# Servo spindle for wafer processing tools

**Who needs it**
- Suppliers of spin modules to wafer tool builders. They need a driven spindle that bolts through the wall of a wet chamber and turns a vacuum chuck.
- Service crews need to renew wet-side seals without taking the unit out of the tool.

**Performance**
- Load: balanced chuck and wafer, 3 kg, 0.02 kg m²
- 1,500 rpm in both directions; 1.2 N m rated, 3.6 N m peak
- Full speed within 2 s
- Run-out at the chuck seat: 0.03 mm or less
- Vacuum of 0.8 bar at the chuck while it turns
- One home signal per turn
- No damage from a 300 N sideways knock at the free end

**Must fit**
- Tool wall: 85 mm centring diameter, 20 mm long; four M10 bolts at 130 × 110 mm
- Chuck: 90° cone, 42 to 60 mm, small end 96 mm ahead of the mounting face; six M3 on a 50 mm circle; 20 mm spigot, 48 mm long, with a 17.5 × 1.5 O-ring
- Tool supplies: 200 V three-phase servo amplifier for a 200 W motor, 24 V input, 4 mm vacuum tube
- Behind the wall: 280 mm deep, 180 mm wide and 170 mm high, centred on the spindle

**Environment**
- Horizontal axis. Rinse water on the chamber side, no acids; dry air behind the wall.
- Water that passes a worn seal must not reach the bearings.

**Mass, volume and cost**
- At most 12 kg, so that one person can lift it
- 150 a year, in small batches
- Build cost: USD 3,000 or less, motor included

**Maker**
- A precision machinery firm with machining, grinding, sheet metal, welding and assembly. Regular suppliers provide castings, mouldings, heat treatment, coatings, transmission parts and electrical units.

# The design

## What the chuck asks of the shaft

Stations are in mm from the mounting face, positive toward the motor.

- **Spin-up:** 1,500 rpm is 157 rad/s. Reaching it in 2 s takes 0.02 × 157 / 2 = 1.6 N m. The 3.6 N m peak does it in 0.9 s.
- **Knock:** 300 N acts at −144, far ahead of any bearing behind the wall. This governs the structure; the 30 N chuck weight does not.
- **Vacuum:** air must pass along the axis, so the rear end of the shaft is best left free.

## Where the motor can stand

A 200 W motor in a 60 mm frame gives 0.64 N m at 3,000 rpm. Direct drive gives about half the torque needed, and 3:1 stops at 1,000 rpm. The ratio is therefore 2:1.

Friction breaks the torque target, however. The rubbing seals of the two bearings take about 0.14 N m each, which leaves 1.28 − 0.28 = 1.0 N m rated and 3.84 − 0.28 = 3.56 N m peak, before belt and shaft seals. Question to the buyer: may motor and amplifier go up one size, which costs money and length and means capping the motor's peak torque at what the belt bears and working out the belt tension anew, or will the lower torque do? The model below still has the 200 W motor, and its release waits for this answer.

| Layout | Result |
|---|---|
| Motor in line | 0.64 N m without a gearbox; blocks the shaft's end, so vacuum needs a side-entry joint with two pressure seals |
| Motor beside the bearings | 42 mm housing radius + 60 mm motor = 102 mm below the axis; 85 mm allowed |
| Motor behind, offset, on gears | Fits, but needs lubricant and close centres |
| **Motor behind, offset, on a toothed belt** | Fits; runs dry; leaves the shaft's end open |

The motor axis lies 32.8 mm below the spindle. At the low end of its travel, the motor reaches 32.8 + 1.5 + 30 = 64.3 mm down, inside the 75 mm radius of the cap.

## A short belt that must not jump

The pulleys have 22 and 44 teeth of 3 mm pitch; the belt is 168 mm long. The small pulley's pitch radius is 10.5 mm, so the belt pull is 0.64 / 0.0105 = 61 N rated and 183 N at three times that torque. A 25 mm belt bears 225 N. A 15 mm belt would bear 135 N, too little for the peak.

Each span is set to 100 N. At peak the slack span keeps 100 − 183/2 = 8.5 N, so it only just stays taut; a tenth less would slacken it, so tension loss must be worked out. The motor shaft sees about 190 N, against 240 N allowed. A slide plate moves the motor 1.5 mm each way; two jack screws set the tension and four screws clamp it.

## Bearings, and 0.03 mm at the cone

Two 6008 bearings stand 90 mm apart, with the front one centred at 29.5. From the knock alone the front one carries 300 × (173.5 + 90) / 90 = 878 N and the rear one 578 N. Their static rating is about 11 kN.

Run-out decides their class. Ring errors grow by 2.4 and 1.4 at the nose. Class P5 rings, at 5 µm each, give 19 µm at worst, before shaft and nose errors; normal rings at 15 µm would give 57 µm. P5 deep-groove bearings with a 250 N wave spring cost less than a matched spindle pair, which serves the cost aim.

Both sit in one cartridge. The front outer ring is held by a retainer; the rear one slides, so the shaft can grow. The unit is checked on the bench before it enters the housing.

## A seal that comes out through the wall

The lip seal runs on a 45 mm land, but the chuck cone is 60 mm across. On a one-piece shaft the seal could not pass. The cone is therefore part of a separate nose sleeve, on two ground seats, driven by a cross pin and clamped by the screwed-in tip.

At 15 N m the M14 thread clamps with about 15 / (0.2 × 0.014) = 5.4 kN. The tip's seating ring runs from 17.2 to 19.4 mm. It stays closed up to 5,400 × (19.4² + 17.2²) / (8 × 19.4) = 23 N m; the knock puts 300 × 0.048 = 14.4 N m on it. By the same sum the nose's seat on the shaft, 31 to 41.6 mm, opens at 44 N m and sees 300 × 0.133 = 40 N m. That is too close on assumed friction; the ground seats' share must be worked out.

Water meets three barriers:

1. An acetal hood turns over a raised collar in the boss, whose moat drains to the front.
2. A PTFE lip seal runs on the hardened land.
3. A rib on the shaft throws leakage into a recess with an 8 mm drain. The recess floor lies 19.5 mm below the retainer's bore.

At the other end, the 17 mm shaft tail runs in a pressure seal inside the large pulley's recess. This saves length. Air is drawn from the chuck through the 12 mm shaft bore to an elbow on the cap.

## Pieces cut from stock

At 150 a year, casting patterns and moulds are hard to pay back, so pieces are cut from bar, tube, plate and sheet. Steel for the plate and barrel, about 0.95 dm³ together, would add nearly 5 kg and break the mass limit.

| Piece | Material | Process and what it asks |
|---|---|---|
| Plate, slide plate | aluminium 6061-T6 | milled; bores and holes reached from the faces and edges |
| Barrel, cap, boss, cartridge | aluminium 6061-T6 | turned, then milled or drilled; round forms, bored from the ends |
| Window cover | aluminium 5052-H32 | laser-cut, rolled |
| Shaft | stainless 420 | turned, seal land hardened, ground; reliefs beside the bearing and nose seats |
| Nose, retainer | stainless 304 | turned |
| Tip | brass C360 | turned, hexagon broached; room for chips behind it |
| Labyrinth ring | acetal | turned |
| Spacer | steel C45 | turned, end faces ground |
| Home flag, sensor bracket | stainless 304 | laser-cut; bracket bent |

Motor, bearings, pulleys, belt, seals, locknut, sensor and fittings are bought. The pulleys are bored to order.

## Leads and home signal

Power and encoder leads leave the motor's top. The slot sensor's lead passes through a gland in the cap, and an earth lead bonds the cap. A balanced flag on the large pulley passes the sensor once per output turn, which the motor's encoder alone cannot identify at 2:1.

## Building from the bearings outward

1. Build shaft, bearings, cartridge, large pulley and flag on the bench, then bolt them to the plate.
2. Fit sensor and barrel.
3. Mount the motor on the cap and lay the belt round its pulley. A well in the cap holds the loop open.
4. Lead the loop onto the large pulley, which stands 20 mm out of the barrel, and close the cap.
5. Tension the belt, checking it through the barrel's window.
6. Fit boss, nose and tip from the wet side, clocking the cone within 0.02 mm.

For a seal change, the tip, nose and four boss screws come off; bearings and belt stay. To lift the cap, two of its own screws go into jacking threads.

## Check against the brief

| Target | Verdict |
|---|---|
| 3 kg, 0.02 kg m² | Bearing load met: 72 N at the front, 11 kN rated; control to be tested |
| 1,500 rpm both ways | Met: 3,000 / 2 |
| 1.2 / 3.6 N m | Missed by estimate: 1.28 / 3.84 N m before belt, bearing and seal friction, 1.0 / 3.56 N m after the bearings' seals alone; to be tested |
| Full speed in 2 s | To be tested; 0.9 s at full peak torque |
| Run-out 0.03 mm | To be clocked within 0.02 mm and tested |
| 0.8 bar vacuum while turning | Path provided; leakage to be tested |
| Home signal | Met, one per turn: only the vane, 35 mm out, reaches the slot at 31 mm |
| 300 N knock | Bearings and tip joint hold by calculation; nose seat still to be worked out; to be tested |
| Wall, chuck and supply interfaces | Nominal sizes met: 85 × 20 mm boss, M10 at 130 × 110 mm, 42–60 mm cone, M3 on 50 mm, 20 × 48 mm spigot, 4 mm tube; fits and wall seal to be agreed |
| Leakage kept from bearings | To be tested |
| Rinse water, no acids | Not shown: bare aluminium boss and brass tip need a corrosion test or a coating |
| Wet-side seal change | Met: with the nose off, nothing ahead exceeds the seal's 45 mm land |
| 280 × 180 × 170 mm | Met: 254 × 160 × 150 mm |
| 12 kg | Met by estimate: 9.0 kg |
| 150 a year | Not shown: stock material, no dedicated moulds, but hours to be worked out |
| USD 3,000 | Not costed; served by stock material, a standard motor and deep-groove bearings |

These points stay open:

- The load's inertia, as the motor sees it through the belt, is estimated at 200 times the rotor's. The drive needs speed ramps, low gain and an outside braking resistor; it is no fast indexer. The buyer must confirm that the tool's amplifier allows this.
- There is no brake, so an unbalanced load would turn when power is off. Question to the buyer: is one needed?
- The window ends 3 mm ahead of the belt, which is reached at a slant; guiding and plucking it there must be tried.
- Only 1.8 mm of metal remains under the small pulley's grooves, and 1.5 mm between the shaft's keyway and its bore; both need a stress sum.
- The tail seal runs on unhardened steel, so wear there must be tested, and the tail hardened if it scores.

design.py (build123d, millimetres) builds the pieces and their assembly, and ends with product, the parts list, where each made piece names the folder of its shop programs. Its other words: bodies: what moves as one, the first standing still; joins: how the copies of a body hold; joints: a tree, each at 0 in the pose drawn; flexible: thin and springy; couples: gears, screws, belts and cables; cables: drawn only; order: each copy with the way it comes from, and how far; show: about six seconds of the product at work; stands: false if it is held, hung or bolted down; mounted: what a wall, door or bench holds; part_of: the larger machine; yearly: how many are made in a year; spec: the ratings, loads, sizes and flows of such a product; drives: what moves each axis; tools: tool points with their payload; tolerances: datums, sizes and fits that matter, by piece. Part 1 of 2:

FILE: design.py
"""Flange-mounted servo spindle of a wafer processing tool: a hollow shaft in two preloaded bearings, belt-driven 2 : 1."""
import math

from build123d import *


# Pieces lie along their own z, from the wet side to the motor. X_... are stations along the spindle, from the plate's wet face.
# Angles run from the far side (0) over the top (90). An outline is a list of (diameter, z) or (diameter, z, chamfer).
AXIS_HEIGHT = 75
LEAD_IN, EDGE = 0.5, 0.3
SEAL_LEAD_L, SEAL_LEAD_RISE = 1.5, 0.6  # the flatter chamfer of a bore that an O-ring enters
LIP_LEAD_L, LIP_LEAD_RISE = 1, 0.35  # likewise for a lip seal's seat
SLIP, FOOT_PLAY = 0.04, 0.06  # a pilot's clearance, taken off the spigot
PITCH = {3: 0.5, 4: 0.7, 5: 0.8, 12: 1.5, 14: 2, 40: 1.5}
CLEARANCE = {3: 3.4, 4: 4.5, 5: 5.5, 10: 11}
JOURNAL_FIT, SPIGOT_FIT, FRONT_SEAT_FIT, FLOAT_SEAT_FIT = (0.002, 0.013), (-0.016, -0.007), (0, 0.019), (0.01, 0.029)  # ISO 286 k5, g5, H6, G6
DRIVE_PIN_FIT = [0, 0.02]  # its hole stays under the thinnest pin
DRILL_POINT = 140
DOWEL_D, DOWEL_L, DOWEL_SET = 4, 12, 7  # ISO 2338 m6, pressed in this deep
DOWEL_PRESS_D, DOWEL_SLIP_D, DOWEL_SLIP_DEPTH, DOWEL_DRILL, REAMER_ROOM = 3.97, 4.1, 6.5, 3.8, 1

# Plate
PLATE_W, PLATE_H, PLATE_T, PLATE_CORNER, PLATE_EDGE = 160, 141, 24, 16, 1
MOUNT_X, MOUNT_Y = 130, 110  # four M10 bolts into the tool
WEB_T, WEB_BORE, RECESS_D = 10, 60, 86  # H7 seats of the boss's spigot and the cartridge's pilot
FACE_RING_BORE, FACE_GROOVE_ID, FACE_GROOVE_OD = 64, 63.6, 69  # O-ring under the boss, inside its screws
DRAIN_D, X_DRAIN = 8, 15  # straight down from the lowest point of the recess behind the seal
VENT_W, VENT_DEPTH, VENT_END = 6, 12, 66  # channel that airs the recess from the barrel's notch
NICK_X, NICK_W, NICK_DEPTH = 40, 6, 2  # nick in the top edge of the wet face

# Metric O-rings: cord, and the width and depth of its groove
THIN_CORD, THIN_GROOVE_W, THIN_GROOVE_DEPTH = 1.5, 2, 1.25
THICK_CORD, THICK_GROOVE_W, THICK_GROOVE_DEPTH = 2, 2.7, 1.5

# Bearings 6008, back to back
BEARING_D, BEARING_OD, BEARING_W, BEARING_SPAN = 40, 68, 15, 90
INNER_RING_OD, OUTER_RING_ID, BALL_D, BALLS = 48.5, 59.5, 8, 12
X_FRONT_BEARING = 22
X_REAR_BEARING = X_FRONT_BEARING + BEARING_SPAN
SPRING_OD, SPRING_ID, SPRING_T, SPRING_H = 67.4, 60.5, 0.8, 3  # wave spring at 250 N, 4.7 high when free
SPACER_ID, SPACER_OD, SPACER_L = 40.1, 46, BEARING_SPAN - BEARING_W
X_NUT = X_REAR_BEARING + BEARING_W
NUT_D, NUT_W, NUT_FACE_D, NUT_SLOT_W, NUT_SLOT_DEPTH, NUT_SCREW_AT = 58, 11, 47, 7, 3, 6.5  # M40 x 1.5

# Nose: tube and collar, which the tip clamps on the shaft. With it off, the boss and its seal come off from the wet side.
X_NOSE, COLLAR_D, CONE_L, COLLAR_L, TUBE_D = -96, 60, 9, 12, 42
NOSE_PCD, NOSE_HOLES, NOSE_ANGLE, NOSE_SPOT_D, NOSE_SPOT_DEPTH = 50, 6, 15, 4, 6.5  # M3, for the chuck's hub
SOCKET_D, SOCKET_L = 16, 10  # seat of the tip's pilot
X_RING, STOP_D, STOP_L = -18, 48, 1.5  # stop of the labyrinth ring
RING_SEAT_D, KNURL_L = 45.5, 4  # the ring's seat ends in a knurl, drawn plain, since warm acetal outgrows a plain press fit
FRONT_PILOT_D, X_FRONT_PILOT_END, REAR_PILOT_D, X_REAR_PILOT, NOSE_PLAY = 28, -66, 30, -32, 0.015  # two seats, H6 / g5
NOSE_LEAD_L = 3  # leads the shaft's O-ring into the front seat
X_DRIVE_PIN, DRIVE_PIN_L, DRIVE_PIN_SET, DRIVE_SLOT_DEPTH, DRIVE_SLOT_END = -16, 8, 5, 8, 18.5  # cross pin in the shaft, and its slot

# Shaft
X_SHAFT, X_SHAFT_RING, PILOT_RELIEF = X_NOSE + SOCKET_L + 1, -80, 0.6
SHAFT_BORE, TIP_THREAD, SOCKET_THREAD_L = 12, 14, 24
LAND_D, LAND_NOSE_D, LAND_NOSE_L = 45, 41.6, 5  # the seal's land, and the cone that leads its lip on
X_SLINGER, SLINGER_D, SLINGER_T, SHOULDER_D = 10.5, 56, 1.5, 46.4  # a rib that throws leakage off ahead of the retainer
JOURNAL_D, WAIST_D, UNDERCUT = 40.01, 39.4, 2  # k5
RELIEF_D, RELIEF_L, X_THREAD_END = 37.6, 3, 139
STEP_D, X_PULLEY, SEAT_D, X_SEAT_END, TAIL_D, X_TAIL_END = 28, 143, 22, 168, 17, 177
TAIL_NOSE_D, TAIL_NOSE_L = 14.9, 3  # leads the tail into its seal
KEY_W, KEY_L, KEYWAY_W, KEYWAY_L, KEY_DEPTH, KEY_HUB_DEPTH, X_KEY = 6, 20, 5.97, 20.2, 3.5, 2.8, 155  # DIN 6885 A, keyway P9
KEY_TOP, HUB_KEYWAY_W = SEAT_D / 2 - KEY_DEPTH + KEY_W, 6.02
HOME_ANGLE = 27  # where key, flag and sensor stand at home

# Tip
TIP_D, TIP_L, TIP_END_D, TIP_LEAD_L = 20, 48, 17, 3.5
TIP_RING_AT, TIP_LINE_AT, TIP_LINE_W, TIP_LINE_DEPTH = 37, 43, 1, 0.5  # ahead of the shoulder
TIP_PILOT_L, TIP_PILOT_RING_AT, TIP_NECK_D, TIP_NECK_L, TIP_STEM_L = 9, 4.5, 11.2, 4, 31
TIP_BORE, TIP_HEX, TIP_HEX_L, TIP_HEX_PILOT, TIP_HEX_PILOT_L = 6, 8, 10, 8.2, 14

# Boss and labyrinth
BOSS_D, BOSS_L, BOSS_SPIGOT_L = 85, 20, 6
BOSS_PCD, BOSS_SCREWS, BOSS_ANGLE, BOSS_TAP, BOSS_SINK_D = 75, 4, 45, 6, 6.72  # M3, ISO 10642, flush, into blind holes
RING_L, RING_WEB, RING_HUB_D, RING_SKIRT_ID, RING_D, RING_PRESS = 7, 2.5, 51, 58, 64, 0.08
MAZE_GAP, MAZE_END_GAP, WEEP_W, THROAT_D = 0.5, 1, 4, 46
SEAL_OD, SEAL_W, TAIL_SEAL_OD, TAIL_SEAL_W = 55, 7, 26, 7  # lip seals in H8 seats, open toward the wet side and toward the housing's air
X_SEAL, SEAL_OVERSIZE, LIP_BITE = -2, 0.2, 0.8  # as sold, a seal's case is so much wider than its seat, and its lip narrower than the shaft

# Cartridge and retainer
X_CARTRIDGE, CARTRIDGE_L, CARTRIDGE_D, CARTRIDGE_BORE, FRONT_SEAT_D, FLOAT_SEAT_D = 20, 109, 84, 62, 68.01, 68.02
FLANGE_D, FLANGE_T, FLANGE_PCD, FLANGE_SCREWS, FLANGE_TAP, FLANGE_DOWEL_ANGLE = 106, 22, 96, 6, 12, 90
RETAINER_D, RETAINER_T, RETAINER_BORE, RETAINER_PCD, RETAINER_SCREWS, RETAINER_ANGLE, RETAINER_TAP = 85, 5, 47, 77, 4, 45, 9
RETAINER_SPIGOT_D = BEARING_OD - 0.2
RETAINER_GAP, CLAMP_BAND = 0.3, 0.05  # its rim stands clear of the cartridge, so that its spigot clamps the narrowest outer ring
DAM_D, DAM_H = 51, 2  # a collar under the slinger, which keeps drips from the gap round the shaft

# Barrel
BARREL_D, BARREL_L, NOTCH_W, NOTCH_L, NOTCH_ANGLE = 140, 135, 12, 18, 165
BARREL_BORE, FOOT_T, FOOT_PCD, BARREL_SCREWS, BARREL_TAP = 122, FLANGE_T, 114, 6, 12  # foot and flange shut the notch off from the inside
RIM_PCD, RIM_ANGLE, FOOT_DOWEL_ANGLE = 131, 270, 330  # the cap's screws, with a dowel in the place under the motor
WINDOW_ANGLE, X_WINDOW, WINDOW_W, WINDOW_L, WINDOW_CORNER = 300, 135, 46, 30, 8  # to see, guide and pluck the belt
COVER_T, COVER_L, COVER_ARC, COVER_CORNER, COVER_SCREW_ARC = 1.5, 38, 60, 4, 52  # the window's cover

# Cap
X_CAP, CAP_D, CAP_T, CAP_EDGE = PLATE_T + BARREL_L, 150, 25, 1
CAP_SPIGOT_L, CAP_RING_AT, CAP_GROOVE_DEPTH, CAP_POCKET_D, CAP_POCKET_DEPTH, CAP_SINK_D, CAP_SINK_DEPTH = 7, 3.2, 1.65, 112, 7, 8, 8
LIFT_SINK_DEPTH = 13  # two M4 threads over the barrel's rim, in which the cap's own screws lift it off
POST_D, POST_AT, POST_ROOM_D = 31, 11, 36  # the post holds the tail seal, and stands inside the large pulley
TAIL_SEAT_DEPTH, CHAMBER_D, CHAMBER_DEPTH, PORT_R, PORT_ANGLE, PULLEY_HOLE_D = 7.5, 22, 9, 8, 65, 26
WELL_FLOOR, WELL_GAP = 21, 1.5  # a well of the belt's outline, which holds the slack loop open
SENSOR_LEAD_R, EARTH_AT, CAP_TAP, CAP_PLAY = 46, (58, -10), 9, 0.1
X_CAP_BACK = X_CAP + CAP_T

# Belt stage, HTD 3M
BELT_PITCH, BELT_TEETH, BELT_W, BELT_BACK, BELT_LAND = 3, 56, 25, 0.8, 0.38
BELT_TOOTH = [(0.35, 1.15), (0.65, 0.94), (0.88, 0.55), (1.1, 0)]  # half a tooth: along the belt, depth under the land
BIG_TEETH, SMALL_TEETH, CENTRES, TENSION_TRAVEL = 44, 22, 32.8, 3
GROOVE_DEPTH, GROOVE_R, GROOVE_FLANK, TOOTH_TIP_R = 1.28, 0.95, 15, 0.3  # hobbed groove, ISO 13050 H3M
TEETH_W, TOOTH_LEAD = 27, 1.4  # the teeth's free ends are chamfered to their roots
BIG_HUB_D, BIG_HUB_L, BIG_FLANGE_D, BIG_FLANGE_T, BIG_RECESS_D, BIG_RECESS_L = 42, 9, 45, 1.5, 33, 10
SMALL_HUB_D, SMALL_HUB_L, SMALL_END_BORE = 24, 8.5, 10
X_SMALL_PULLEY, SET_SCREW_ANGLES, FLAG_TAP = 152.5, (0, 90), 5.5
BIG_SCREW_AT, SMALL_SCREW_AT = BIG_HUB_L / 2, TEETH_W + SMALL_HUB_L / 2
X_BELT = (X_PULLEY + BIG_HUB_L + X_SMALL_PULLEY + TEETH_W) / 2

# Home flag, slot sensor and bracket
FLAG_T, FLAG_BORE, FLAG_PCD, FLAG_HOLE_ANGLE, VANE_W, VANE_R, WEIGHT_W, WEIGHT_R = 1.5, 28.2, 35, 135, 8, 35, 16, 28.5
SENSOR_R, SENSOR_H, SENSOR_W, SENSOR_T, SENSOR_SLOT, SENSOR_HOLE_R, SENSOR_HOLE_PITCH = 31, 18, 13.4, 6, 6, 42.5, 8
BRACKET_T, BRACKET_BEND_R, BRACKET_IN, BRACKET_OUT, BRACKET_L = 1.5, 1.5, 37.5, 47.5, 23
BRACKET_PCD, BRACKET_ANGLES, BRACKET_TAP = 76, (21, 35), 8
BRACKET_FOOT = [(BRACKET_OUT, 12), (35, 27), (26, 27), (26, 20), (31, 10), (BRACKET_IN, 8.5)]
X_BRACKET, X_SENSOR = X_CARTRIDGE + CARTRIDGE_L, X_PULLEY - FLAG_T / 2

# Slide plate and motor
SLIDE_W, SLIDE_H, SLIDE_T, SLIDE_CORNER = 88, 60, 8, 12
SLIDE_SCREW_X, SLIDE_SCREW_YS, SLIDE_PILOT_DEPTH, SLIDE_HOLE_D, GUIDE_Y, GUIDE_W = 74, (16, 0), 3.5, 30, -11, 4.1
JACK_L, JACK_SPOT_D, JACK_SPOT_DEPTH = 10, 5, 8  # two M4 jack screws bear on the guide dowels from below, and draw the belt tight
WASHER_D, WASHER_T, SLIDE_SCREW_L, EARTH_SCREW_L = 9, 0.8, 16, 10
X_MOTOR, MOTOR_AT = X_CAP_BACK + SLIDE_T, (0, -CENTRES)
MOTOR_W, MOTOR_FLAT, MOTOR_CORE_D, MOTOR_FLANGE_T, MOTOR_SEAM, MOTOR_L, MOTOR_CORNER = 60, 34, 59, 10, 34, 62, 5
MOTOR_SEAM_W = 0.6  # joint of the flange and the stator's case
MOTOR_PILOT_D, MOTOR_PILOT_L, MOTOR_PCD, MOTOR_SHAFT_D, MOTOR_SHAFT_L, MOTOR_FLAT_R = 50, 3, 70, 14, 30, 6.5  # 60 mm servo flange
STATOR_D, STATOR_BORE, STATOR_FROM, STATOR_L, STATOR_SLOTS, COIL_END, AIR_GAP = 54, 30, 13, 20, 12, 4, 0.5
MOTOR_FRONT_BEARING, MOTOR_REAR_BEARING = (15, 32, 9, -1), (8, 22, 7, 39)  # bore, outside, width, z
CODE_DISC_D, CODE_DISC_AT, ENCODER_BOARD_D, ENCODER_BOARD_AT, ENCODER_ROOM_D = 30, 50, 46, 54, 48
POWER_OUTLET, ENCODER_OUTLET, OUTLET_W, OUTLET_H = (-6, 13), (-3, 52), 10, 7  # across and along the motor's top
CLIP_AT, CLIP_L, CLIP_W, CLIP_H = (2, 34), 14, 14, 11
LEAD_D, SENSOR_LEAD_D, EARTH_LEAD_D = 4, 4, 3.5

# Fittings on the cap
ELBOW_THREAD_L, ELBOW_HEX, ELBOW_HEX_H, ELBOW_BODY_D, ELBOW_AXIS_H, ELBOW_REACH, ELBOW_BORE = 4, 8, 4, 10.5, 12, 18.5, 2.5
LUG_TURN, ELBOW_TURN = -100, 60

# Cable gland M12 x 1.5, in a tapped hole of the cap
CABLE_GLAND_D = 12  # entry thread, major diameter
CABLE_GLAND_TL = 8  # length of the entry thread, from the hexagon
CABLE_GLAND_RING = 1  # sealing ring under the hexagon, squeezed
CABLE_GLAND_S = 15  # spanner size of body and dome nut
CABLE_GLAND_H = 21  # height above the panel, tightened
CABLE_GLAND_HEX = 5.0  # top of the body's hexagon above the panel
CABLE_GLAND_NECK = 12.4  # neck inside the dome nut
CABLE_GLAND_SEAL = 9.8  # outside of the seal
CABLE_GLAND_CMAX = 7  # thickest cable

# Earth lug
RING_TERMINAL_BARE_HOLE = 4.3  # hole in the palm
RING_TERMINAL_BARE_B = 8  # palm width
RING_TERMINAL_BARE_T = 1.6  # palm thickness
RING_TERMINAL_BARE_L = 18  # length overall
RING_TERMINAL_BARE_TUBE = 4.2  # tube diameter
RING_TERMINAL_BARE_INNER = 2.6  # tube bore
RING_TERMINAL_BARE_BARREL = 7  # tube length for the crimp

# Locking screw of the locknut
SET_SCREW_BRASS_D = 5  # thread, major diameter
SET_SCREW_BRASS_L = 8  # length with the tip
SET_SCREW_BRASS_PITCH = 0.8  # thread pitch, coarse
SET_SCREW_BRASS_KEY = 2.5  # hexagon socket, across flats
SET_SCREW_BRASS_SOCKET = 3  # socket depth
SET_SCREW_BRASS_TIP = 2.4  # tip diameter
SET_SCREW_BRASS_OUT = 1.2  # how far the tip stands out
SET_SCREW_BRASS_IN = 1.1  # how deep the tip sits in the screw

# Plugs: width, length, height, and where each lies (x, y of its cable end, turn)
POWER_PLUG, POWER_PLUG_AT = (23, 27, 11), (210, -11, 0)
ENCODER_PLUG, ENCODER_PLUG_AT = (10, 28, 12), (227, -13, 0)
SENSOR_PLUG, SENSOR_PLUG_AT = (12, 26, 12), (191, -16, 0)

UP = (Align.CENTER, Align.CENTER, Align.MIN)
DOWN = (Align.CENTER, Align.CENTER, Align.MAX)
FLIP = Rot(180, 0, 0)


def polar(radius, angle):
    return radius * math.cos(math.radians(angle)), radius * math.sin(math.radians(angle))


def bolt_circle(pcd, count, start=0):
    return [polar(pcd / 2, start + 360 * k / count) for k in range(count)]


def corners(width, height):
    return [(i * width / 2, j * height / 2) for i, j in ((1, 1), (-1, 1), (-1, -1), (1, -1))]


def chamfered(outside, inside):
    """Both outlines of a turned piece, front to rear, as (diameter, z) with their chamfers worked in."""
    ring, points = outside + inside[::-1], []
    for k, (d, z, *size) in enumerate(ring):
        ways = [Vector((ring[n][0] - d) / 2, ring[n][1] - z).normalized() for n in (k - 1, (k + 1) % len(ring))]
        points.append([(d + 2 * size[0] * way.X, z + size[0] * way.Y) for way in ways] if size else [(d, z)])
    return sum(points[:len(outside)], []), sum(points[len(outside):], [])[::-1]


def half_section(outside, inside):
    outer, inner = chamfered(outside, inside)
    with BuildSketch(Plane.XZ) as section:
        Polygon(*[(d / 2, z) for d, z in inner + outer[::-1]][::-1], align=None)
    return section.sketch


def ring_section(bore, outside, start, length):
    return half_section([(outside, start), (outside, start + length)], [(bore, start), (bore, start + length)])


def drilled(d, depth):
    """A blind hole down from z = 0, with the drill's point."""
    with BuildPart() as hole:
        revolve(half_section([(0, -depth - d / 2 / math.tan(math.radians(DRILL_POINT / 2))), (d, -depth), (d, 0)], [(0, 0)]))
    return hole.part


def tap_drill_depth(size, depth):
    return depth + 3 * PITCH[size]


def tapped(size, depth):
    """A blind tapped hole down from z = 0, drilled three pitches deeper than its thread."""
    with BuildPart() as hole:
        add(drilled(size - PITCH[size], tap_drill_depth(size, depth)))
        Cylinder(size / 2, depth, align=DOWN)
    return hole.part


def reamed(d, depth):
    """A blind dowel hole down from z = 0, with room under the reamer."""
    with BuildPart() as hole:
        add(drilled(DOWEL_DRILL, depth + REAMER_ROOM))
        Cylinder(d / 2, depth, align=DOWN)
    return hole.part


def underside(places, z=0):
    return [Pos(*place, z) * FLIP for place in places]


def topside(places, z):
    return [Pos(*place, z) for place in places]


def radial(angle, radius, z):
    """A place whose z points outward."""
    return Pos(*polar(radius, angle), z) * Rot(0, 0, angle) * Rot(0, 90, 0)


def pitch_radius(teeth):
    return teeth * BELT_PITCH / (2 * math.pi)


def belt_outline(big, small, centres):
    """Two circles, about the axis and straight below it, joined by their tangents."""
    lean = math.degrees(math.asin((big - small) / centres))
    (x0, y0), (x1, y1) = polar(big, -lean), polar(small, -lean)
    with BuildSketch() as outline:
        with BuildLine():
            ThreePointArc((x0, y0), (0, big), (-x0, y0))
            Line((-x0, y0), (-x1, y1 - centres))
            ThreePointArc((-x1, y1 - centres), (0, -centres - small), (x1, y1 - centres))
            Line((x1, y1 - centres), (x0, y0))
        make_face()
    return outline.sketch


MOUNT_HOLES = corners(MOUNT_X, MOUNT_Y)
BOSS_HOLES = bolt_circle(BOSS_PCD, BOSS_SCREWS, BOSS_ANGLE)
RETAINER_HOLES = bolt_circle(RETAINER_PCD, RETAINER_SCREWS, RETAINER_ANGLE)
FLANGE_HOLES = bolt_circle(FLANGE_PCD, FLANGE_SCREWS)
FOOT_HOLES = bolt_circle(FOOT_PCD, BARREL_SCREWS)
RIM_DOWEL, *RIM_HOLES = bolt_circle(RIM_PCD, BARREL_SCREWS, RIM_ANGLE)
LIFT_HOLES = bolt_circle(RIM_PCD, 2)
COVER_SCREW_ANGLES = [WINDOW_ANGLE + side * COVER_SCREW_ARC / 2 for side in (-1, 1)]
NOSE_HOLES_AT = bolt_circle(NOSE_PCD, NOSE_HOLES, NOSE_ANGLE)
FLAG_HOLES = bolt_circle(FLAG_PCD, 2, FLAG_HOLE_ANGLE)
MOTOR_HOLES = bolt_circle(MOTOR_PCD, 4, 45)
FOOT_OF_BRACKET_HOLES = [polar(BRACKET_PCD / 2, angle) for angle in BRACKET_ANGLES]
BRACKET_HOLES = [polar(BRACKET_PCD / 2, HOME_ANGLE + angle) for angle in BRACKET_ANGLES]
SENSOR_HOLES_Z = [X_SENSOR - X_BRACKET + side * SENSOR_HOLE_PITCH / 2 for side in (-1, 1)]
SLIDE_SLOTS, SLIDE_GUIDES = ([(side * SLIDE_SCREW_X / 2, y) for y in ys for side in (1, -1)] for ys in (SLIDE_SCREW_YS, [GUIDE_Y]))
SLIDE_HOLES, SLIDE_DOWELS = ([(x, y - CENTRES) for x, y in places] for places in (SLIDE_SLOTS, SLIDE_GUIDES))
FLANGE_DOWEL, FOOT_DOWEL = polar(FLANGE_PCD / 2, FLANGE_DOWEL_ANGLE), polar(RIM_PCD / 2, FOOT_DOWEL_ANGLE)
GLAND_AT, PORT_AT = polar(SENSOR_LEAD_R, HOME_ANGLE), polar(PORT_R, PORT_ANGLE)
DOWEL_DEPTH, DRIVE_PIN_DEPTH = DOWEL_SET + 0.5, DRIVE_PIN_SET + 0.5

PLATE_BORE = [(WEB_BORE + 2 * LEAD_IN, 0), (WEB_BORE, LEAD_IN), (WEB_BORE, WEB_T),
              (RECESS_D, WEB_T), (RECESS_D, PLATE_T - LEAD_IN), (RECESS_D + 2 * LEAD_IN, PLATE_T)]


def make_plate():
    with BuildPart() as plate:
        with BuildSketch():
            RectangleRounded(PLATE_W, PLATE_H, PLATE_CORNER)
        extrude(amount=PLATE_T)
        chamfer(plate.faces().filter_by(Axis.Z).edges(), PLATE_EDGE)
        revolve(half_section(PLATE_BORE, [(0, 0), (0, PLATE_T)]), mode=Mode.SUBTRACT)
        with Locations(*MOUNT_HOLES):
            Hole(CLEARANCE[10] / 2)
        with Locations(underside(BOSS_HOLES)):  # all threads are blind, so that the wet face stays closed
            add(tapped(3, BOSS_TAP), mode=Mode.SUBTRACT)
        with Locations(topside(FLANGE_HOLES, PLATE_T)):
            add(tapped(5, FLANGE_TAP), mode=Mode.SUBTRACT)
        with Locations(topside(FOOT_HOLES, PLATE_T)):
            add(tapped(4, BARREL_TAP), mode=Mode.SUBTRACT)
        with Locations(topside([FLANGE_DOWEL, FOOT_DOWEL], PLATE_T)):
            add(reamed(DOWEL_PRESS_D, DOWEL_DEPTH), mode=Mode.SUBTRACT)
        with Locations(radial(270, 0, X_DRAIN)):  # drain
            Cylinder(DRAIN_D / 2, PLATE_H, align=UP, mode=Mode.SUBTRACT)
        with BuildSketch(Plane.XY.offset(PLATE_T)):  # vent channel
            SlotCenterPoint(polar(VENT_END / 2, NOTCH_ANGLE), polar(VENT_END, NOTCH_ANGLE), VENT_W)
        extrude(amount=-VENT_DEPTH, mode=Mode.SUBTRACT)
        revolve(ring_section(FACE_GROOVE_ID, FACE_GROOVE_OD, 0, THICK_GROOVE_DEPTH), mode=Mode.SUBTRACT)
        with Locations((NICK_X, PLATE_H / 2)):
            Cylinder(NICK_W / 2, NICK_DEPTH, align=UP, mode=Mode.SUBTRACT)
    return plate.part


BARREL_OUTSIDE = [(BARREL_D, 0, EDGE), (BARREL_D, BARREL_L, EDGE)]
BARREL_INSIDE = [(FLANGE_D, 0, LEAD_IN), (FLANGE_D, FOOT_T, EDGE), (BARREL_BORE, FOOT_T),
                 (BARREL_BORE, BARREL_L - SEAL_LEAD_L), (BARREL_BORE + 2 * SEAL_LEAD_RISE, BARREL_L)]


def make_barrel():
    with BuildPart() as barrel:
        revolve(half_section(BARREL_OUTSIDE, BARREL_INSIDE))
        with Locations(*FOOT_HOLES):
            Cylinder(CLEARANCE[4] / 2, FOOT_T, align=UP, mode=Mode.SUBTRACT)
        with Locations(underside([FOOT_DOWEL])):
            add(reamed(DOWEL_SLIP_D, DOWEL_SLIP_DEPTH), mode=Mode.SUBTRACT)
        with Locations(topside(RIM_HOLES, BARREL_L)):
            add(tapped(4, BARREL_TAP), mode=Mode.SUBTRACT)
        with Locations(topside([RIM_DOWEL], BARREL_L)):
            add(reamed(DOWEL_PRESS_D, DOWEL_DEPTH), mode=Mode.SUBTRACT)
        with BuildSketch(Plane.YZ.rotated((0, 0, NOTCH_ANGLE))):  # vent notch
            SlotOverall(2 * NOTCH_L, NOTCH_W, rotation=90)
        extrude(amount=BARREL_D, mode=Mode.SUBTRACT)
        with BuildSketch(Plane.YZ.rotated((0, 0, WINDOW_ANGLE))):  # belt window
            with Locations((0, X_WINDOW - PLATE_T)):
                RectangleRounded(WINDOW_W, WINDOW_L, WINDOW_CORNER)
        extrude(amount=BARREL_D, mode=Mode.SUBTRACT)
        with Locations([radial(angle, 0, X_WINDOW - PLATE_T) for angle in COVER_SCREW_ANGLES]):
            Cylinder(3 / 2, BARREL_D, align=UP, mode=Mode.SUBTRACT)
    return barrel.part


COVER_START = WINDOW_ANGLE - COVER_ARC / 2


def make_window_cover():
    with BuildPart() as cover:
        revolve(ring_section(BARREL_D, BARREL_D + 2 * COVER_T, -COVER_L / 2, COVER_L), revolution_arc=COVER_ARC)
        fillet(cover.edges().sort_by(SortBy.LENGTH)[:4], COVER_CORNER)
        with Locations([radial(angle - COVER_START, 0, 0) for angle in COVER_SCREW_ANGLES]):
            Cylinder(CLEARANCE[3] / 2, BARREL_D, align=UP, mode=Mode.SUBTRACT)
    return cover.part


CAP_SPIGOT_D = BARREL_BORE - CAP_PLAY
CAP_GROOVE_D = BARREL_BORE - 2 * CAP_GROOVE_DEPTH
CAP_OUTSIDE = [(CAP_SPIGOT_D, -CAP_SPIGOT_L, LEAD_IN), (CAP_SPIGOT_D, 0), (CAP_D, 0, CAP_EDGE), (CAP_D, CAP_T, CAP_EDGE)]
CAP_INSIDE = [(CAP_POCKET_D, -CAP_SPIGOT_L, LEAD_IN), (CAP_POCKET_D, CAP_POCKET_DEPTH), (POST_ROOM_D, CAP_POCKET_DEPTH), (POST_ROOM_D, POST_AT),
              (TAIL_SEAL_OD + 2 * LIP_LEAD_RISE, POST_AT), (TAIL_SEAL_OD, POST_AT + LIP_LEAD_L), (TAIL_SEAL_OD, POST_AT + TAIL_SEAT_DEPTH),
              (CHAMBER_D, POST_AT + TAIL_SEAT_DEPTH), (CHAMBER_D, POST_AT + CHAMBER_DEPTH), (0, POST_AT + CHAMBER_DEPTH), (0, CAP_T)]
WELL = (pitch_radius(BIG_TEETH) + BELT_BACK + WELL_GAP, PULLEY_HOLE_D / 2 + EDGE, CENTRES + TENSION_TRAVEL / 2)


def make_cap():
    with BuildPart() as cap:
        revolve(half_section(CAP_OUTSIDE, CAP_INSIDE))
        revolve(ring_section(CAP_GROOVE_D, BARREL_BORE, -CAP_RING_AT - THICK_GROOVE_W / 2, THICK_GROOVE_W), mode=Mode.SUBTRACT)
        with Locations(topside(RIM_HOLES, CAP_T)):
            CounterBoreHole(CLEARANCE[4] / 2, CAP_SINK_D / 2, CAP_SINK_DEPTH, CAP_T)
        with Locations(topside(LIFT_HOLES, CAP_T)):
            CounterBoreHole(4 / 2, CAP_SINK_D / 2, LIFT_SINK_DEPTH, CAP_T)
        with Locations(RIM_DOWEL):
            Hole(DOWEL_SLIP_D / 2)
        with BuildSketch():  # the belt's well, round the seal's post
            add(belt_outline(*WELL))
            Circle(POST_D / 2, mode=Mode.SUBTRACT)
        extrude(amount=WELL_FLOOR, mode=Mode.SUBTRACT)
        with BuildSketch(Plane.XY.offset(CAP_T)):  # the motor's pulley passes here, with room to tension the belt
            with Locations(MOTOR_AT):
                SlotCenterToCenter(TENSION_TRAVEL, PULLEY_HOLE_D, rotation=90)
        extrude(amount=-CAP_T, mode=Mode.SUBTRACT)
        with Locations(topside(SLIDE_HOLES + [EARTH_AT], CAP_T)):
            add(tapped(4, CAP_TAP), mode=Mode.SUBTRACT)
        with Locations(topside(SLIDE_DOWELS, CAP_T)):
            add(reamed(DOWEL_PRESS_D, DOWEL_DEPTH), mode=Mode.SUBTRACT)
        with Locations(topside([GLAND_AT], CAP_T)):
            Hole(CABLE_GLAND_D / 2, CAP_T)
        with Locations(topside([PORT_AT], CAP_T)):  # vacuum port M5
            Hole(5 / 2, CAP_T - POST_AT - CHAMBER_DEPTH)
    return cap.part


MOAT_ID, MOAT_OD, MAZE_BORE = RING_SKIRT_ID - 2 * MAZE_GAP, RING_D + 2 * MAZE_GAP, RING_HUB_D + 2 * MAZE_GAP
X_MOAT_TOP, X_MOAT_FLOOR = X_RING + RING_WEB + MAZE_END_GAP, X_RING + RING_L + MAZE_END_GAP
BOSS_OUTSIDE = [(BOSS_D, -BOSS_L, LEAD_IN), (BOSS_D, 0, EDGE), (WEB_BORE - SLIP, 0), (WEB_BORE - SLIP, BOSS_SPIGOT_L, LEAD_IN)]
BOSS_INSIDE = [(MOAT_OD, -BOSS_L, LEAD_IN), (MOAT_OD, X_MOAT_TOP), (MAZE_BORE, X_MOAT_TOP, EDGE), (MAZE_BORE, X_MOAT_FLOOR),
               (THROAT_D, X_MOAT_FLOOR, EDGE), (THROAT_D, X_SEAL, EDGE), (SEAL_OD, X_SEAL),
               (SEAL_OD, BOSS_SPIGOT_L - LIP_LEAD_L), (SEAL_OD + 2 * LIP_LEAD_RISE, BOSS_SPIGOT_L)]


def make_boss():
    with BuildPart() as boss:
        revolve(half_section(BOSS_OUTSIDE, BOSS_INSIDE))
        revolve(ring_section(MOAT_ID, MOAT_OD, X_MOAT_TOP, X_MOAT_FLOOR - X_MOAT_TOP), mode=Mode.SUBTRACT)  # leaves the raised collar
        with Locations(underside(BOSS_HOLES, -BOSS_L)):
            CounterSinkHole(CLEARANCE[3] / 2, BOSS_SINK_D / 2, BOSS_L, 90)
        with Locations((0, -(MOAT_ID + MOAT_OD) / 4, -BOSS_L)):  # the moat drains by a slot, open to the front, that the tool's wall can't shut
            Box(WEEP_W, BOSS_D, BOSS_L + X_MOAT_FLOOR, align=(Align.CENTER, Align.MAX, Align.MIN), mode=Mode.SUBTRACT)
    return boss.part


RING_OUTSIDE = [(RING_D, 0, LEAD_IN), (RING_D, RING_L, EDGE)]
RING_INSIDE = [(RING_SEAT_D - RING_PRESS, 0, LEAD_IN), (RING_SEAT_D - RING_PRESS, RING_L, EDGE)]


def make_labyrinth_ring():
    with BuildPart() as ring:
        revolve(half_section(RING_OUTSIDE, RING_INSIDE))
        revolve(ring_section(RING_HUB_D, RING_SKIRT_ID, RING_WEB, RING_L - RING_WEB), mode=Mode.SUBTRACT)  # hood over the boss's collar
    return ring.part


PILOT_L = PLATE_T - X_CARTRIDGE
FRONT_SEAT_END = X_FRONT_BEARING + BEARING_W - X_CARTRIDGE
SPRING_SEAT = X_REAR_BEARING - SPRING_H - X_CARTRIDGE
CARTRIDGE_OUTSIDE = [(RECESS_D - SLIP, 0, LEAD_IN), (RECESS_D - SLIP, PILOT_L), (FLANGE_D - FOOT_PLAY, PILOT_L, EDGE),
                     (FLANGE_D - FOOT_PLAY, PILOT_L + FLANGE_T, 1), (CARTRIDGE_D, PILOT_L + FLANGE_T), (CARTRIDGE_D, CARTRIDGE_L, LEAD_IN)]
CARTRIDGE_INSIDE = [(FRONT_SEAT_D, 0, LEAD_IN), (FRONT_SEAT_D, FRONT_SEAT_END), (CARTRIDGE_BORE, FRONT_SEAT_END, EDGE),
                    (CARTRIDGE_BORE, SPRING_SEAT), (FLOAT_SEAT_D, SPRING_SEAT), (FLOAT_SEAT_D, CARTRIDGE_L, LEAD_IN)]


def make_cartridge():
    with BuildPart() as cartridge:
        revolve(half_section(CARTRIDGE_OUTSIDE, CARTRIDGE_INSIDE))
        with Locations(*FLANGE_HOLES):
            Hole(CLEARANCE[5] / 2)
        with Locations(FLANGE_DOWEL):
            Hole(DOWEL_SLIP_D / 2)
        with Locations(underside(RETAINER_HOLES)):
            add(tapped(4, RETAINER_TAP), mode=Mode.SUBTRACT)
        with Locations(topside(BRACKET_HOLES, CARTRIDGE_L)):
            add(tapped(3, BRACKET_TAP), mode=Mode.SUBTRACT)
    return cartridge.part


RETAINER_L = RETAINER_T + RETAINER_GAP + X_FRONT_BEARING - X_CARTRIDGE
RETAINER_OUTSIDE = [(DAM_D, -DAM_H, EDGE), (DAM_D, 0), (RETAINER_D, 0, LEAD_IN), (RETAINER_D, RETAINER_T, EDGE),
                    (RETAINER_SPIGOT_D, RETAINER_T), (RETAINER_SPIGOT_D, RETAINER_L, EDGE)]
RETAINER_INSIDE = [(RETAINER_BORE, -DAM_H, LEAD_IN), (RETAINER_BORE, RETAINER_T, EDGE), (CARTRIDGE_BORE, RETAINER_T), (CARTRIDGE_BORE, RETAINER_L, EDGE)]


def make_retainer():
    with BuildPart() as retainer:
        revolve(half_section(RETAINER_OUTSIDE, RETAINER_INSIDE))
        with Locations(*RETAINER_HOLES):
            Hole(CLEARANCE[4] / 2)
    return retainer.part


SPACER_OUTSIDE = [(SPACER_OD, 0, EDGE), (SPACER_OD, SPACER_L, EDGE)]
SPACER_INSIDE = [(SPACER_ID, 0, LEAD_IN), (SPACER_ID, SPACER_L, LEAD_IN)]


def make_spacer():
    with BuildPart() as spacer:
        revolve(half_section(SPACER_OUTSIDE, SPACER_INSIDE))
    return spacer.part


X_NOSE_END = X_RING + RING_L
NOSE_L = X_NOSE_END - X_NOSE
NOSE_OUTSIDE = [(d, x - X_NOSE, *size) for d, x, *size in [
    (COLLAR_D - 2 * CONE_L, X_NOSE), (COLLAR_D, X_NOSE + CONE_L), (COLLAR_D, X_NOSE + COLLAR_L, LEAD_IN),  # the chuck's cone, and the rim
    (TUBE_D, X_NOSE + COLLAR_L), (TUBE_D, X_RING - STOP_L - (STOP_D - TUBE_D) / 2),
    (STOP_D, X_RING - STOP_L), (STOP_D, X_RING), (RING_SEAT_D, X_RING), (RING_SEAT_D, X_NOSE_END, LEAD_IN)]]
NOSE_INSIDE = [(SOCKET_D + 2 * SEAL_LEAD_RISE, 0), (SOCKET_D, SEAL_LEAD_L), (SOCKET_D, SOCKET_L), (FRONT_PILOT_D, SOCKET_L),
               (FRONT_PILOT_D, X_FRONT_PILOT_END - X_NOSE), (REAR_PILOT_D, X_FRONT_PILOT_END + NOSE_LEAD_L - X_NOSE), (REAR_PILOT_D, NOSE_L, LEAD_IN)]


def make_nose():
    with BuildPart() as nose:
        revolve(half_section(NOSE_OUTSIDE, NOSE_INSIDE))
        with Locations(underside(NOSE_HOLES_AT)):
            CounterBoreHole(3 / 2, NOSE_SPOT_D / 2, NOSE_SPOT_DEPTH, COLLAR_L)
        with BuildSketch(Plane.XY.offset(NOSE_L)):  # slot for the drive pin
            SlotCenterPoint((DRIVE_SLOT_END / 2, 0), (DRIVE_SLOT_END, 0), DOWEL_SLIP_D)
        extrude(amount=-DRIVE_SLOT_DEPTH, mode=Mode.SUBTRACT)
    return nose.part


SHAFT_L, PULLEY_SEAT_D = X_TAIL_END - X_SHAFT, SEAT_D - 0.02
FRONT_SPIGOT_D, REAR_SPIGOT_D = FRONT_PILOT_D - NOSE_PLAY, REAR_PILOT_D - NOSE_PLAY
SHAFT_RING_BORE = FRONT_PILOT_D - 2 * THIN_GROOVE_DEPTH
X_FRONT_JOURNAL_END, X_THREAD = X_FRONT_BEARING + BEARING_W, X_NUT - 1 + RELIEF_L + 1
SHAFT_OUTSIDE = [(d, x - X_SHAFT, *size) for d, x, *size in [
    (FRONT_SPIGOT_D, X_SHAFT, LEAD_IN), (FRONT_SPIGOT_D, X_FRONT_PILOT_END), (FRONT_PILOT_D - PILOT_RELIEF, X_FRONT_PILOT_END + 1),  # the nose's two seats
    (FRONT_PILOT_D - PILOT_RELIEF, X_REAR_PILOT - NOSE_LEAD_L), (REAR_SPIGOT_D, X_REAR_PILOT), (REAR_SPIGOT_D, X_NOSE_END - UNDERCUT),
    (REAR_PILOT_D - PILOT_RELIEF, X_NOSE_END - UNDERCUT + LEAD_IN), (REAR_PILOT_D - PILOT_RELIEF, X_NOSE_END),
    (LAND_NOSE_D, X_NOSE_END), (LAND_D, X_NOSE_END + LAND_NOSE_L), (LAND_D, X_SLINGER - UNDERCUT),  # seal land
    (LAND_D - PILOT_RELIEF, X_SLINGER - UNDERCUT + LEAD_IN), (LAND_D - PILOT_RELIEF, X_SLINGER),
    (SLINGER_D, X_SLINGER, EDGE), (SLINGER_D, X_SLINGER + SLINGER_T, EDGE), (SHOULDER_D, X_SLINGER + SLINGER_T), (SHOULDER_D, X_FRONT_BEARING, LEAD_IN),
    (WAIST_D, X_FRONT_BEARING), (WAIST_D, X_FRONT_BEARING + UNDERCUT - LEAD_IN), (JOURNAL_D, X_FRONT_BEARING + UNDERCUT),
    (JOURNAL_D, X_FRONT_JOURNAL_END + 1), (WAIST_D, X_FRONT_JOURNAL_END + 2), (WAIST_D, X_REAR_BEARING - 2), (JOURNAL_D, X_REAR_BEARING - 1),
    (JOURNAL_D, X_NUT - 2), (RELIEF_D, X_NUT - 0.8), (RELIEF_D, X_THREAD - 1.2), (BEARING_D, X_THREAD), (BEARING_D, X_THREAD_END, 1.2),  # M40 x 1.5
    (STEP_D, X_THREAD_END), (STEP_D, X_PULLEY, EDGE), (PULLEY_SEAT_D, X_PULLEY), (PULLEY_SEAT_D, X_SEAT_END, LEAD_IN),
    (TAIL_D, X_SEAT_END), (TAIL_D, X_TAIL_END - TAIL_NOSE_L), (TAIL_NOSE_D, X_TAIL_END)]]
SHAFT_INSIDE = [(TIP_THREAD + 1.5, 0), (TIP_THREAD, 1.3), (TIP_THREAD, SOCKET_THREAD_L), (SHAFT_BORE, SOCKET_THREAD_L),
                (SHAFT_BORE, SHAFT_L - 1.3), (SHAFT_BORE + 1.5, SHAFT_L)]  # a 60 degree centre at each end


def make_shaft():
    with BuildPart() as shaft:
        revolve(half_section(SHAFT_OUTSIDE, SHAFT_INSIDE))
        revolve(ring_section(SHAFT_RING_BORE, REAR_PILOT_D, X_SHAFT_RING - THIN_GROOVE_W / 2 - X_SHAFT, THIN_GROOVE_W), mode=Mode.SUBTRACT)
        with Locations(radial(0, REAR_PILOT_D / 2, X_DRIVE_PIN - X_SHAFT)):
            add(reamed(DOWEL_PRESS_D, DRIVE_PIN_DEPTH), mode=Mode.SUBTRACT)
        with BuildSketch(Plane.YZ.offset(SEAT_D / 2 - KEY_DEPTH)):
            with Locations((0, X_KEY - X_SHAFT)):
                SlotOverall(KEYWAY_L, KEYWAY_W, rotation=90)
        extrude(amount=KEY_DEPTH, mode=Mode.SUBTRACT)
    return shaft.part


TIP_OUTSIDE = [(TIP_END_D, -TIP_L), (TIP_D, TIP_LEAD_L - TIP_L), (TIP_D, 0, EDGE), (SOCKET_D - SLIP, 0), (SOCKET_D - SLIP, TIP_PILOT_L, LEAD_IN),
               (TIP_NECK_D, TIP_PILOT_L), (TIP_NECK_D, TIP_PILOT_L + TIP_NECK_L - 1.4), (TIP_THREAD, TIP_PILOT_L + TIP_NECK_L), (TIP_THREAD, TIP_STEM_L, 1.4)]
TIP_INSIDE = [(TIP_HEX_PILOT, -TIP_L), (TIP_HEX_PILOT, TIP_HEX_PILOT_L - TIP_L), (TIP_BORE, TIP_HEX_PILOT_L - TIP_L + 0.4), (TIP_BORE, TIP_STEM_L)]
TIP_GROOVES = [(TIP_D, TIP_LINE_DEPTH, -TIP_LINE_AT, TIP_LINE_W), (TIP_D, THIN_GROOVE_DEPTH, -TIP_RING_AT, THIN_GROOVE_W),
               (SOCKET_D, THIN_GROOVE_DEPTH, TIP_PILOT_RING_AT, THIN_GROOVE_W)]  # in which diameter, depth, middle, width


def make_tip():
    with BuildPart() as tip:
        revolve(half_section(TIP_OUTSIDE, TIP_INSIDE))
        for d, depth, middle, width in TIP_GROOVES:
            revolve(ring_section(d - 2 * depth, d + 1, middle - width / 2, width), mode=Mode.SUBTRACT)
        with BuildSketch(Plane.XY.offset(-TIP_L)):  # socket for an 8 mm key
            RegularPolygon(TIP_HEX / 2, 6, major_radius=False)
        extrude(amount=TIP_HEX_L, mode=Mode.SUBTRACT)
    return tip.part


def make_slide_plate():
    with BuildPart() as slide:
        with BuildSketch() as blank:
            Rectangle(SLIDE_W, SLIDE_H)
            chamfer(blank.vertices(), SLIDE_CORNER)
            Circle(SLIDE_HOLE_D / 2, mode=Mode.SUBTRACT)
            with Locations(*SLIDE_SLOTS):
                SlotCenterToCenter(TENSION_TRAVEL, CLEARANCE[4], rotation=90, mode=Mode.SUBTRACT)
            with Locations(*SLIDE_GUIDES):
                SlotCenterToCenter(TENSION_TRAVEL, GUIDE_W, rotation=90, mode=Mode.SUBTRACT)
        extrude(amount=SLIDE_T)
        with Locations((0, 0, SLIDE_T)):  # H7 pilot of the motor's flange
            Cylinder(MOTOR_PILOT_D / 2, SLIDE_PILOT_DEPTH, align=DOWN, mode=Mode.SUBTRACT)
        chamfer(slide.faces().sort_by(Axis.Z)[-1].edges().filter_by(GeomType.CIRCLE).sort_by(SortBy.RADIUS)[-1], LEAD_IN)
        with Locations(*MOTOR_HOLES):
            Hole(5 / 2)
        with Locations([Pos(x, -SLIDE_H / 2, SLIDE_T / 2) * Rot(90, 0, 0) for x, _ in SLIDE_GUIDES]):  # threads of the jack screws
            CounterBoreHole(4 / 2, JACK_SPOT_D / 2, JACK_SPOT_DEPTH, SLIDE_H / 2 + GUIDE_Y)
    return slide.part


def make_home_flag():
    with BuildPart() as flag:
        with BuildSketch():
            Circle(BIG_HUB_D / 2)
            Rectangle(VANE_R, VANE_W, align=(Align.MIN, Align.CENTER))
            Rectangle(WEIGHT_R, WEIGHT_W, align=(Align.MAX, Align.CENTER))  # balances the vane
            Circle(FLAG_BORE / 2, mode=Mode.SUBTRACT)
            with Locations(*FLAG_HOLES):
                Circle(CLEARANCE[3] / 2, mode=Mode.SUBTRACT)
        extrude(amount=FLAG_T)
    return flag.part


BRACKET_BEND = BRACKET_BEND_R + BRACKET_T
BRACKET_ROOT = SENSOR_T / 2 + BRACKET_BEND


def make_sensor_bracket():
    with BuildPart() as bracket:
        with BuildSketch():
            Polygon((BRACKET_IN, BRACKET_ROOT), (BRACKET_OUT, BRACKET_ROOT), *BRACKET_FOOT, align=None)
            with Locations(*FOOT_OF_BRACKET_HOLES):
                Circle(CLEARANCE[3] / 2, mode=Mode.SUBTRACT)
        extrude(amount=BRACKET_T)
        with BuildSketch(Plane.YZ.offset(BRACKET_IN)):  # bend and leg
            with Locations((BRACKET_ROOT, BRACKET_BEND)):
                Circle(BRACKET_BEND)
                Circle(BRACKET_BEND_R, mode=Mode.SUBTRACT)
                Rectangle(BRACKET_BEND, BRACKET_BEND, align=Align.MAX, mode=Mode.INTERSECT)
            with Locations((SENSOR_T / 2, BRACKET_BEND)):
                Rectangle(BRACKET_T, BRACKET_L - BRACKET_BEND, align=Align.MIN)
        extrude(amount=BRACKET_OUT - BRACKET_IN)
        with BuildSketch(Plane.XZ):
            with Locations(*[(SENSOR_HOLE_R, z) for z in SENSOR_HOLES_Z]):
                Circle(CLEARANCE[3] / 2)
        extrude(amount=-SENSOR_T / 2 - BRACKET_T, mode=Mode.SUBTRACT)
    return bracket.part


# Bought parts

BIG_TIPS, SMALL_TIPS = (2 * (pitch_radius(teeth) - BELT_LAND) for teeth in (BIG_TEETH, SMALL_TEETH))
BIG_L, SMALL_L, MOTOR_SHAFT_END = BIG_HUB_L + TEETH_W, TEETH_W + SMALL_HUB_L, X_MOTOR - MOTOR_SHAFT_L - X_SMALL_PULLEY


def pulley_grooves(teeth, tips, start, z):
    """What the hob takes from a rim: round grooves with flared flanks, and the radius on each tooth's corners."""
    flank = math.radians(GROOVE_FLANK)
    apex = tips / 2 - GROOVE_DEPTH + GROOVE_R - GROOVE_R / math.sin(flank)
    mouth = tips / 2 + LEAD_IN
    with BuildSketch() as groove:
        Polygon((apex, 0), *[(mouth, side * (mouth - apex) * math.tan(flank)) for side in (-1, 1)], align=None)
        fillet(groove.vertices().sort_by(Axis.X)[0], GROOVE_R)
    with BuildSketch() as toothed:
        Circle(tips / 2)
        with PolarLocations(0, teeth):
            add(groove.sketch, mode=Mode.SUBTRACT)
        fillet([corner for corner in toothed.vertices() if math.hypot(corner.X, corner.Y) > tips / 2 - 0.01], TOOTH_TIP_R)
    with BuildSketch(Plane.XY.offset(z)) as grooves:
        Circle(mouth)
        add(toothed.sketch, rotation=start, mode=Mode.SUBTRACT)
    return grooves.sketch

def make_spindle_pulley():
    blank = BIG_TIPS + 2 * EDGE
    with BuildPart() as pulley:
        revolve(half_section([(BIG_HUB_D, 0, EDGE), (BIG_HUB_D, BIG_HUB_L - BIG_FLANGE_T), (BIG_FLANGE_D, BIG_HUB_L - BIG_FLANGE_T),
                              (BIG_FLANGE_D, BIG_HUB_L, EDGE), (blank, BIG_HUB_L), (blank, BIG_L, TOOTH_LEAD + EDGE)],
                             [(SEAT_D, 0, LEAD_IN), (SEAT_D, BIG_L - BIG_RECESS_L), (BIG_RECESS_D, BIG_L - BIG_RECESS_L), (BIG_RECESS_D, BIG_L, EDGE)]))
        extrude(pulley_grooves(BIG_TEETH, BIG_TIPS, 90 - HOME_ANGLE, BIG_HUB_L), amount=TEETH_W, mode=Mode.SUBTRACT)
        Box(SEAT_D / 2 + KEY_HUB_DEPTH, HUB_KEYWAY_W, BIG_L, align=(Align.MIN, Align.CENTER, Align.MIN), mode=Mode.SUBTRACT)
        with Locations([radial(angle, 0, BIG_SCREW_AT) for angle in SET_SCREW_ANGLES]):
            Cylinder(4 / 2, BIG_HUB_D, align=UP, mode=Mode.SUBTRACT)
        with Locations(underside(FLAG_HOLES)):
            add(tapped(3, FLAG_TAP), mode=Mode.SUBTRACT)
    return pulley.part


def make_motor_pulley():
    blank = SMALL_TIPS + 2 * EDGE
    with BuildPart() as pulley:  # the hub is the belt's rear flange, and the motor's shaft bottoms on the step in the bore
        revolve(half_section([(blank, 0, TOOTH_LEAD + EDGE), (blank, TEETH_W), (SMALL_HUB_D, TEETH_W, EDGE), (SMALL_HUB_D, SMALL_L, EDGE)],
                             [(SMALL_END_BORE, 0), (SMALL_END_BORE, MOTOR_SHAFT_END), (MOTOR_SHAFT_D, MOTOR_SHAFT_END), (MOTOR_SHAFT_D, SMALL_L, LEAD_IN)]))
        extrude(pulley_grooves(SMALL_TEETH, SMALL_TIPS, 270, 0), amount=TEETH_W, mode=Mode.SUBTRACT)
        with Locations([radial(angle, 0, SMALL_SCREW_AT) for angle in SET_SCREW_ANGLES]):
            Cylinder(4 / 2, SMALL_HUB_D, align=UP, mode=Mode.SUBTRACT)
    return pulley.part


BALL_CIRCLE = (BEARING_D + BEARING_OD) / 2


def make_bearing_outer_ring():
    with BuildPart() as ring:
        revolve(half_section([(BEARING_OD, 0, 1), (BEARING_OD, BEARING_W, 1)], [(OUTER_RING_ID, 0), (OUTER_RING_ID, BEARING_W)]))
        with Locations((0, 0, BEARING_W / 2)):
            Torus(BALL_CIRCLE / 2, BALL_D / 2 + 0.05, mode=Mode.SUBTRACT)
        for z in (0.6, BEARING_W - 1.6):  # seals
            revolve(ring_section(INNER_RING_OD + 0.4, OUTER_RING_ID, z, 1))
    return ring.part


def make_bearing_inner_ring():
    with BuildPart() as ring:
        revolve(half_section([(INNER_RING_OD, 0), (INNER_RING_OD, BEARING_W)], [(BEARING_D, 0, 1), (BEARING_D, BEARING_W, 1)]))
        with Locations((0, 0, BEARING_W / 2)):
            Torus(BALL_CIRCLE / 2, BALL_D / 2 + 0.05, mode=Mode.SUBTRACT)
    return ring.part


def make_bearing_balls():
    with BuildPart() as balls:
        revolve(ring_section(BALL_CIRCLE - 3, BALL_CIRCLE + 3, BEARING_W / 2 + 1, 1.5))  # cage
        with Locations(topside(bolt_circle(BALL_CIRCLE, BALLS), BEARING_W / 2)):
            Sphere(BALL_D / 2)
    return balls.part


def make_wave_spring():
    wave, turns = (SPRING_H - SPRING_T) / 2, range(0, 360, 10)
    rims = [Edge.make_spline([(*polar(d / 2, a), wave + wave * math.cos(math.radians(4 * a))) for a in turns], periodic=True) for d in (SPRING_ID, SPRING_OD)]
    with BuildPart() as spring:
        extrude(Face.make_surface_from_curves(*rims), amount=SPRING_T, dir=(0, 0, 1))
    return spring.part


def make_locknut():
    with BuildPart() as nut:
        revolve(half_section([(NUT_FACE_D, 0), (NUT_FACE_D, 1), (NUT_D, 1, LEAD_IN), (NUT_D, NUT_W, LEAD_IN)], [(BEARING_D, 0), (BEARING_D, NUT_W)]))
        with PolarLocations(NUT_D / 2, 4, 45):
            Box(2 * NUT_SLOT_DEPTH, NUT_SLOT_W, NUT_W, align=UP, mode=Mode.SUBTRACT)
        with Locations(Pos(0, 0, NUT_SCREW_AT) * Rot(0, 90, 0)):
            Cylinder(5 / 2, NUT_D, align=UP, mode=Mode.SUBTRACT)
    return nut.part


def lip_seal(shaft, outside, width):
    """Its closed face lies on z = 0; case and lip are drawn into what they press on."""
    r = (shaft - LIP_BITE) / 2
    h = (outside + SEAL_OVERSIZE) / 2 - r
    case = [(0.93, 0), (1, 0.1), (1, 0.9), (0.93, 1), (0.76, 1), (0.72, 0.95), (0.72, 0.28)]
    lip = [(0.3, 0.28), (0.25, 0.42), (0.3, 0.56), (0.36, 0.8), (0.3, 0.95), (0.23, 0.95), (0, 0.76), (0, 0.68), (0.2, 0.28), (0.22, 0)]
    with BuildPart() as seal:
        with BuildSketch(Plane.XZ):
            Polygon(*[(r + a * h, b * width) for a, b in case], *[(r + a * width, b * width) for a, b in lip], align=None)
        revolve()
    return seal.part


def make_shaft_seal():
    return lip_seal(LAND_D, SEAL_OD, SEAL_W)


def make_tail_seal():
    return lip_seal(TAIL_D, TAIL_SEAL_OD, TAIL_SEAL_W)


def make_o_ring(bore, cord):
    with BuildPart() as ring:
        Torus((bore + cord) / 2, cord / 2)
    return ring.part


def make_belt():
    big, small = pitch_radius(BIG_TEETH), pitch_radius(SMALL_TEETH)
    lean = math.asin((big - small) / CENTRES)
    wrap, run = math.pi / 2 + lean, CENTRES * math.cos(lean)

    def point(along, out):
        """So far along the pitch line from the top of the large pulley, and so far outside it."""
        side, along = math.copysign(1, along), abs(along)
        if along > BELT_TEETH * BELT_PITCH / 2:
            side, along = -side, BELT_TEETH * BELT_PITCH - along
        if along < big * wrap:
            return side * (big + out) * math.sin(along / big), (big + out) * math.cos(along / big)
        along -= big * wrap
        if along < run:
            return side * ((big + out) * math.sin(wrap) + along * math.cos(wrap)), (big + out) * math.cos(wrap) - along * math.sin(wrap)
        turn = wrap + (along - run) / small
        return side * (small + out) * math.sin(turn), (small + out) * math.cos(turn) - CENTRES

    tooth = [(-u, depth) for u, depth in BELT_TOOTH[::-1]] + BELT_TOOTH
    with BuildPart() as belt:
        with BuildSketch():
            add(belt_outline(big + BELT_BACK, small + BELT_BACK, CENTRES))
            Polygon(*[point(k * BELT_PITCH + u, -BELT_LAND - depth) for k in range(BELT_TEETH) for u, depth in tooth][::-1], align=None, mode=Mode.SUBTRACT)
        extrude(amount=BELT_W / 2, both=True)
    return belt.part


def make_key():
    with BuildPart() as key:
        with BuildSketch():
            SlotOverall(KEY_L, KEY_W)
        extrude(amount=KEY_W)
        chamfer(key.faces().filter_by(Axis.Z).edges(), EDGE)
    return key.part


def motor_section(z, sunk=0):
    with BuildSketch(Plane.XY.offset(z)) as section:
        RectangleRounded(MOTOR_W - 2 * sunk, MOTOR_FLAT - 2 * sunk, 2)
        RectangleRounded(MOTOR_FLAT - 2 * sunk, MOTOR_W - 2 * sunk, 2)
        Circle(MOTOR_CORE_D / 2 - sunk)
    return section.sketch


def on_motor_top(across, along):
    return Pos(across, MOTOR_W / 2, along) * Rot(-90, 0, 0)


def make_motor_frame():
    _, seat_d, seat_l, seat_z = MOTOR_FRONT_BEARING
    with BuildPart() as frame:
        with BuildSketch():
            RectangleRounded(MOTOR_W, MOTOR_W, MOTOR_CORNER)
            with Locations(*MOTOR_HOLES):
                Circle(CLEARANCE[5] / 2, mode=Mode.SUBTRACT)
        extrude(amount=MOTOR_FLANGE_T)
        extrude(motor_section(MOTOR_FLANGE_T, EDGE), amount=MOTOR_SEAM_W)
        extrude(motor_section(MOTOR_FLANGE_T + MOTOR_SEAM_W), amount=MOTOR_SEAM - MOTOR_FLANGE_T - MOTOR_SEAM_W)
        chamfer(frame.faces().sort_by(Axis.Z)[-1].edges(), EDGE)
        revolve(half_section([(MOTOR_PILOT_D - 0.02, -MOTOR_PILOT_L, LEAD_IN), (MOTOR_PILOT_D - 0.02, 0)], [(0, -MOTOR_PILOT_L), (0, 0)]))
        Hole(MOTOR_SHAFT_D / 2 + 1.5)
        with Locations((0, 0, seat_z)):
            Cylinder(seat_d / 2, seat_l, align=UP, mode=Mode.SUBTRACT)
        with Locations((0, 0, seat_z + seat_l)):
            Cylinder(STATOR_D / 2, MOTOR_SEAM, align=UP, mode=Mode.SUBTRACT)
        with Locations(on_motor_top(*POWER_OUTLET)):
            Box(OUTLET_W, OUTLET_W, OUTLET_H, align=UP)
        fillet(frame.faces().sort_by(Axis.Y)[-1].edges(), 2)
        with Locations(on_motor_top(*POWER_OUTLET)):
            Cylinder(LEAD_D / 2, OUTLET_H, align=UP, mode=Mode.SUBTRACT)
    return frame.part
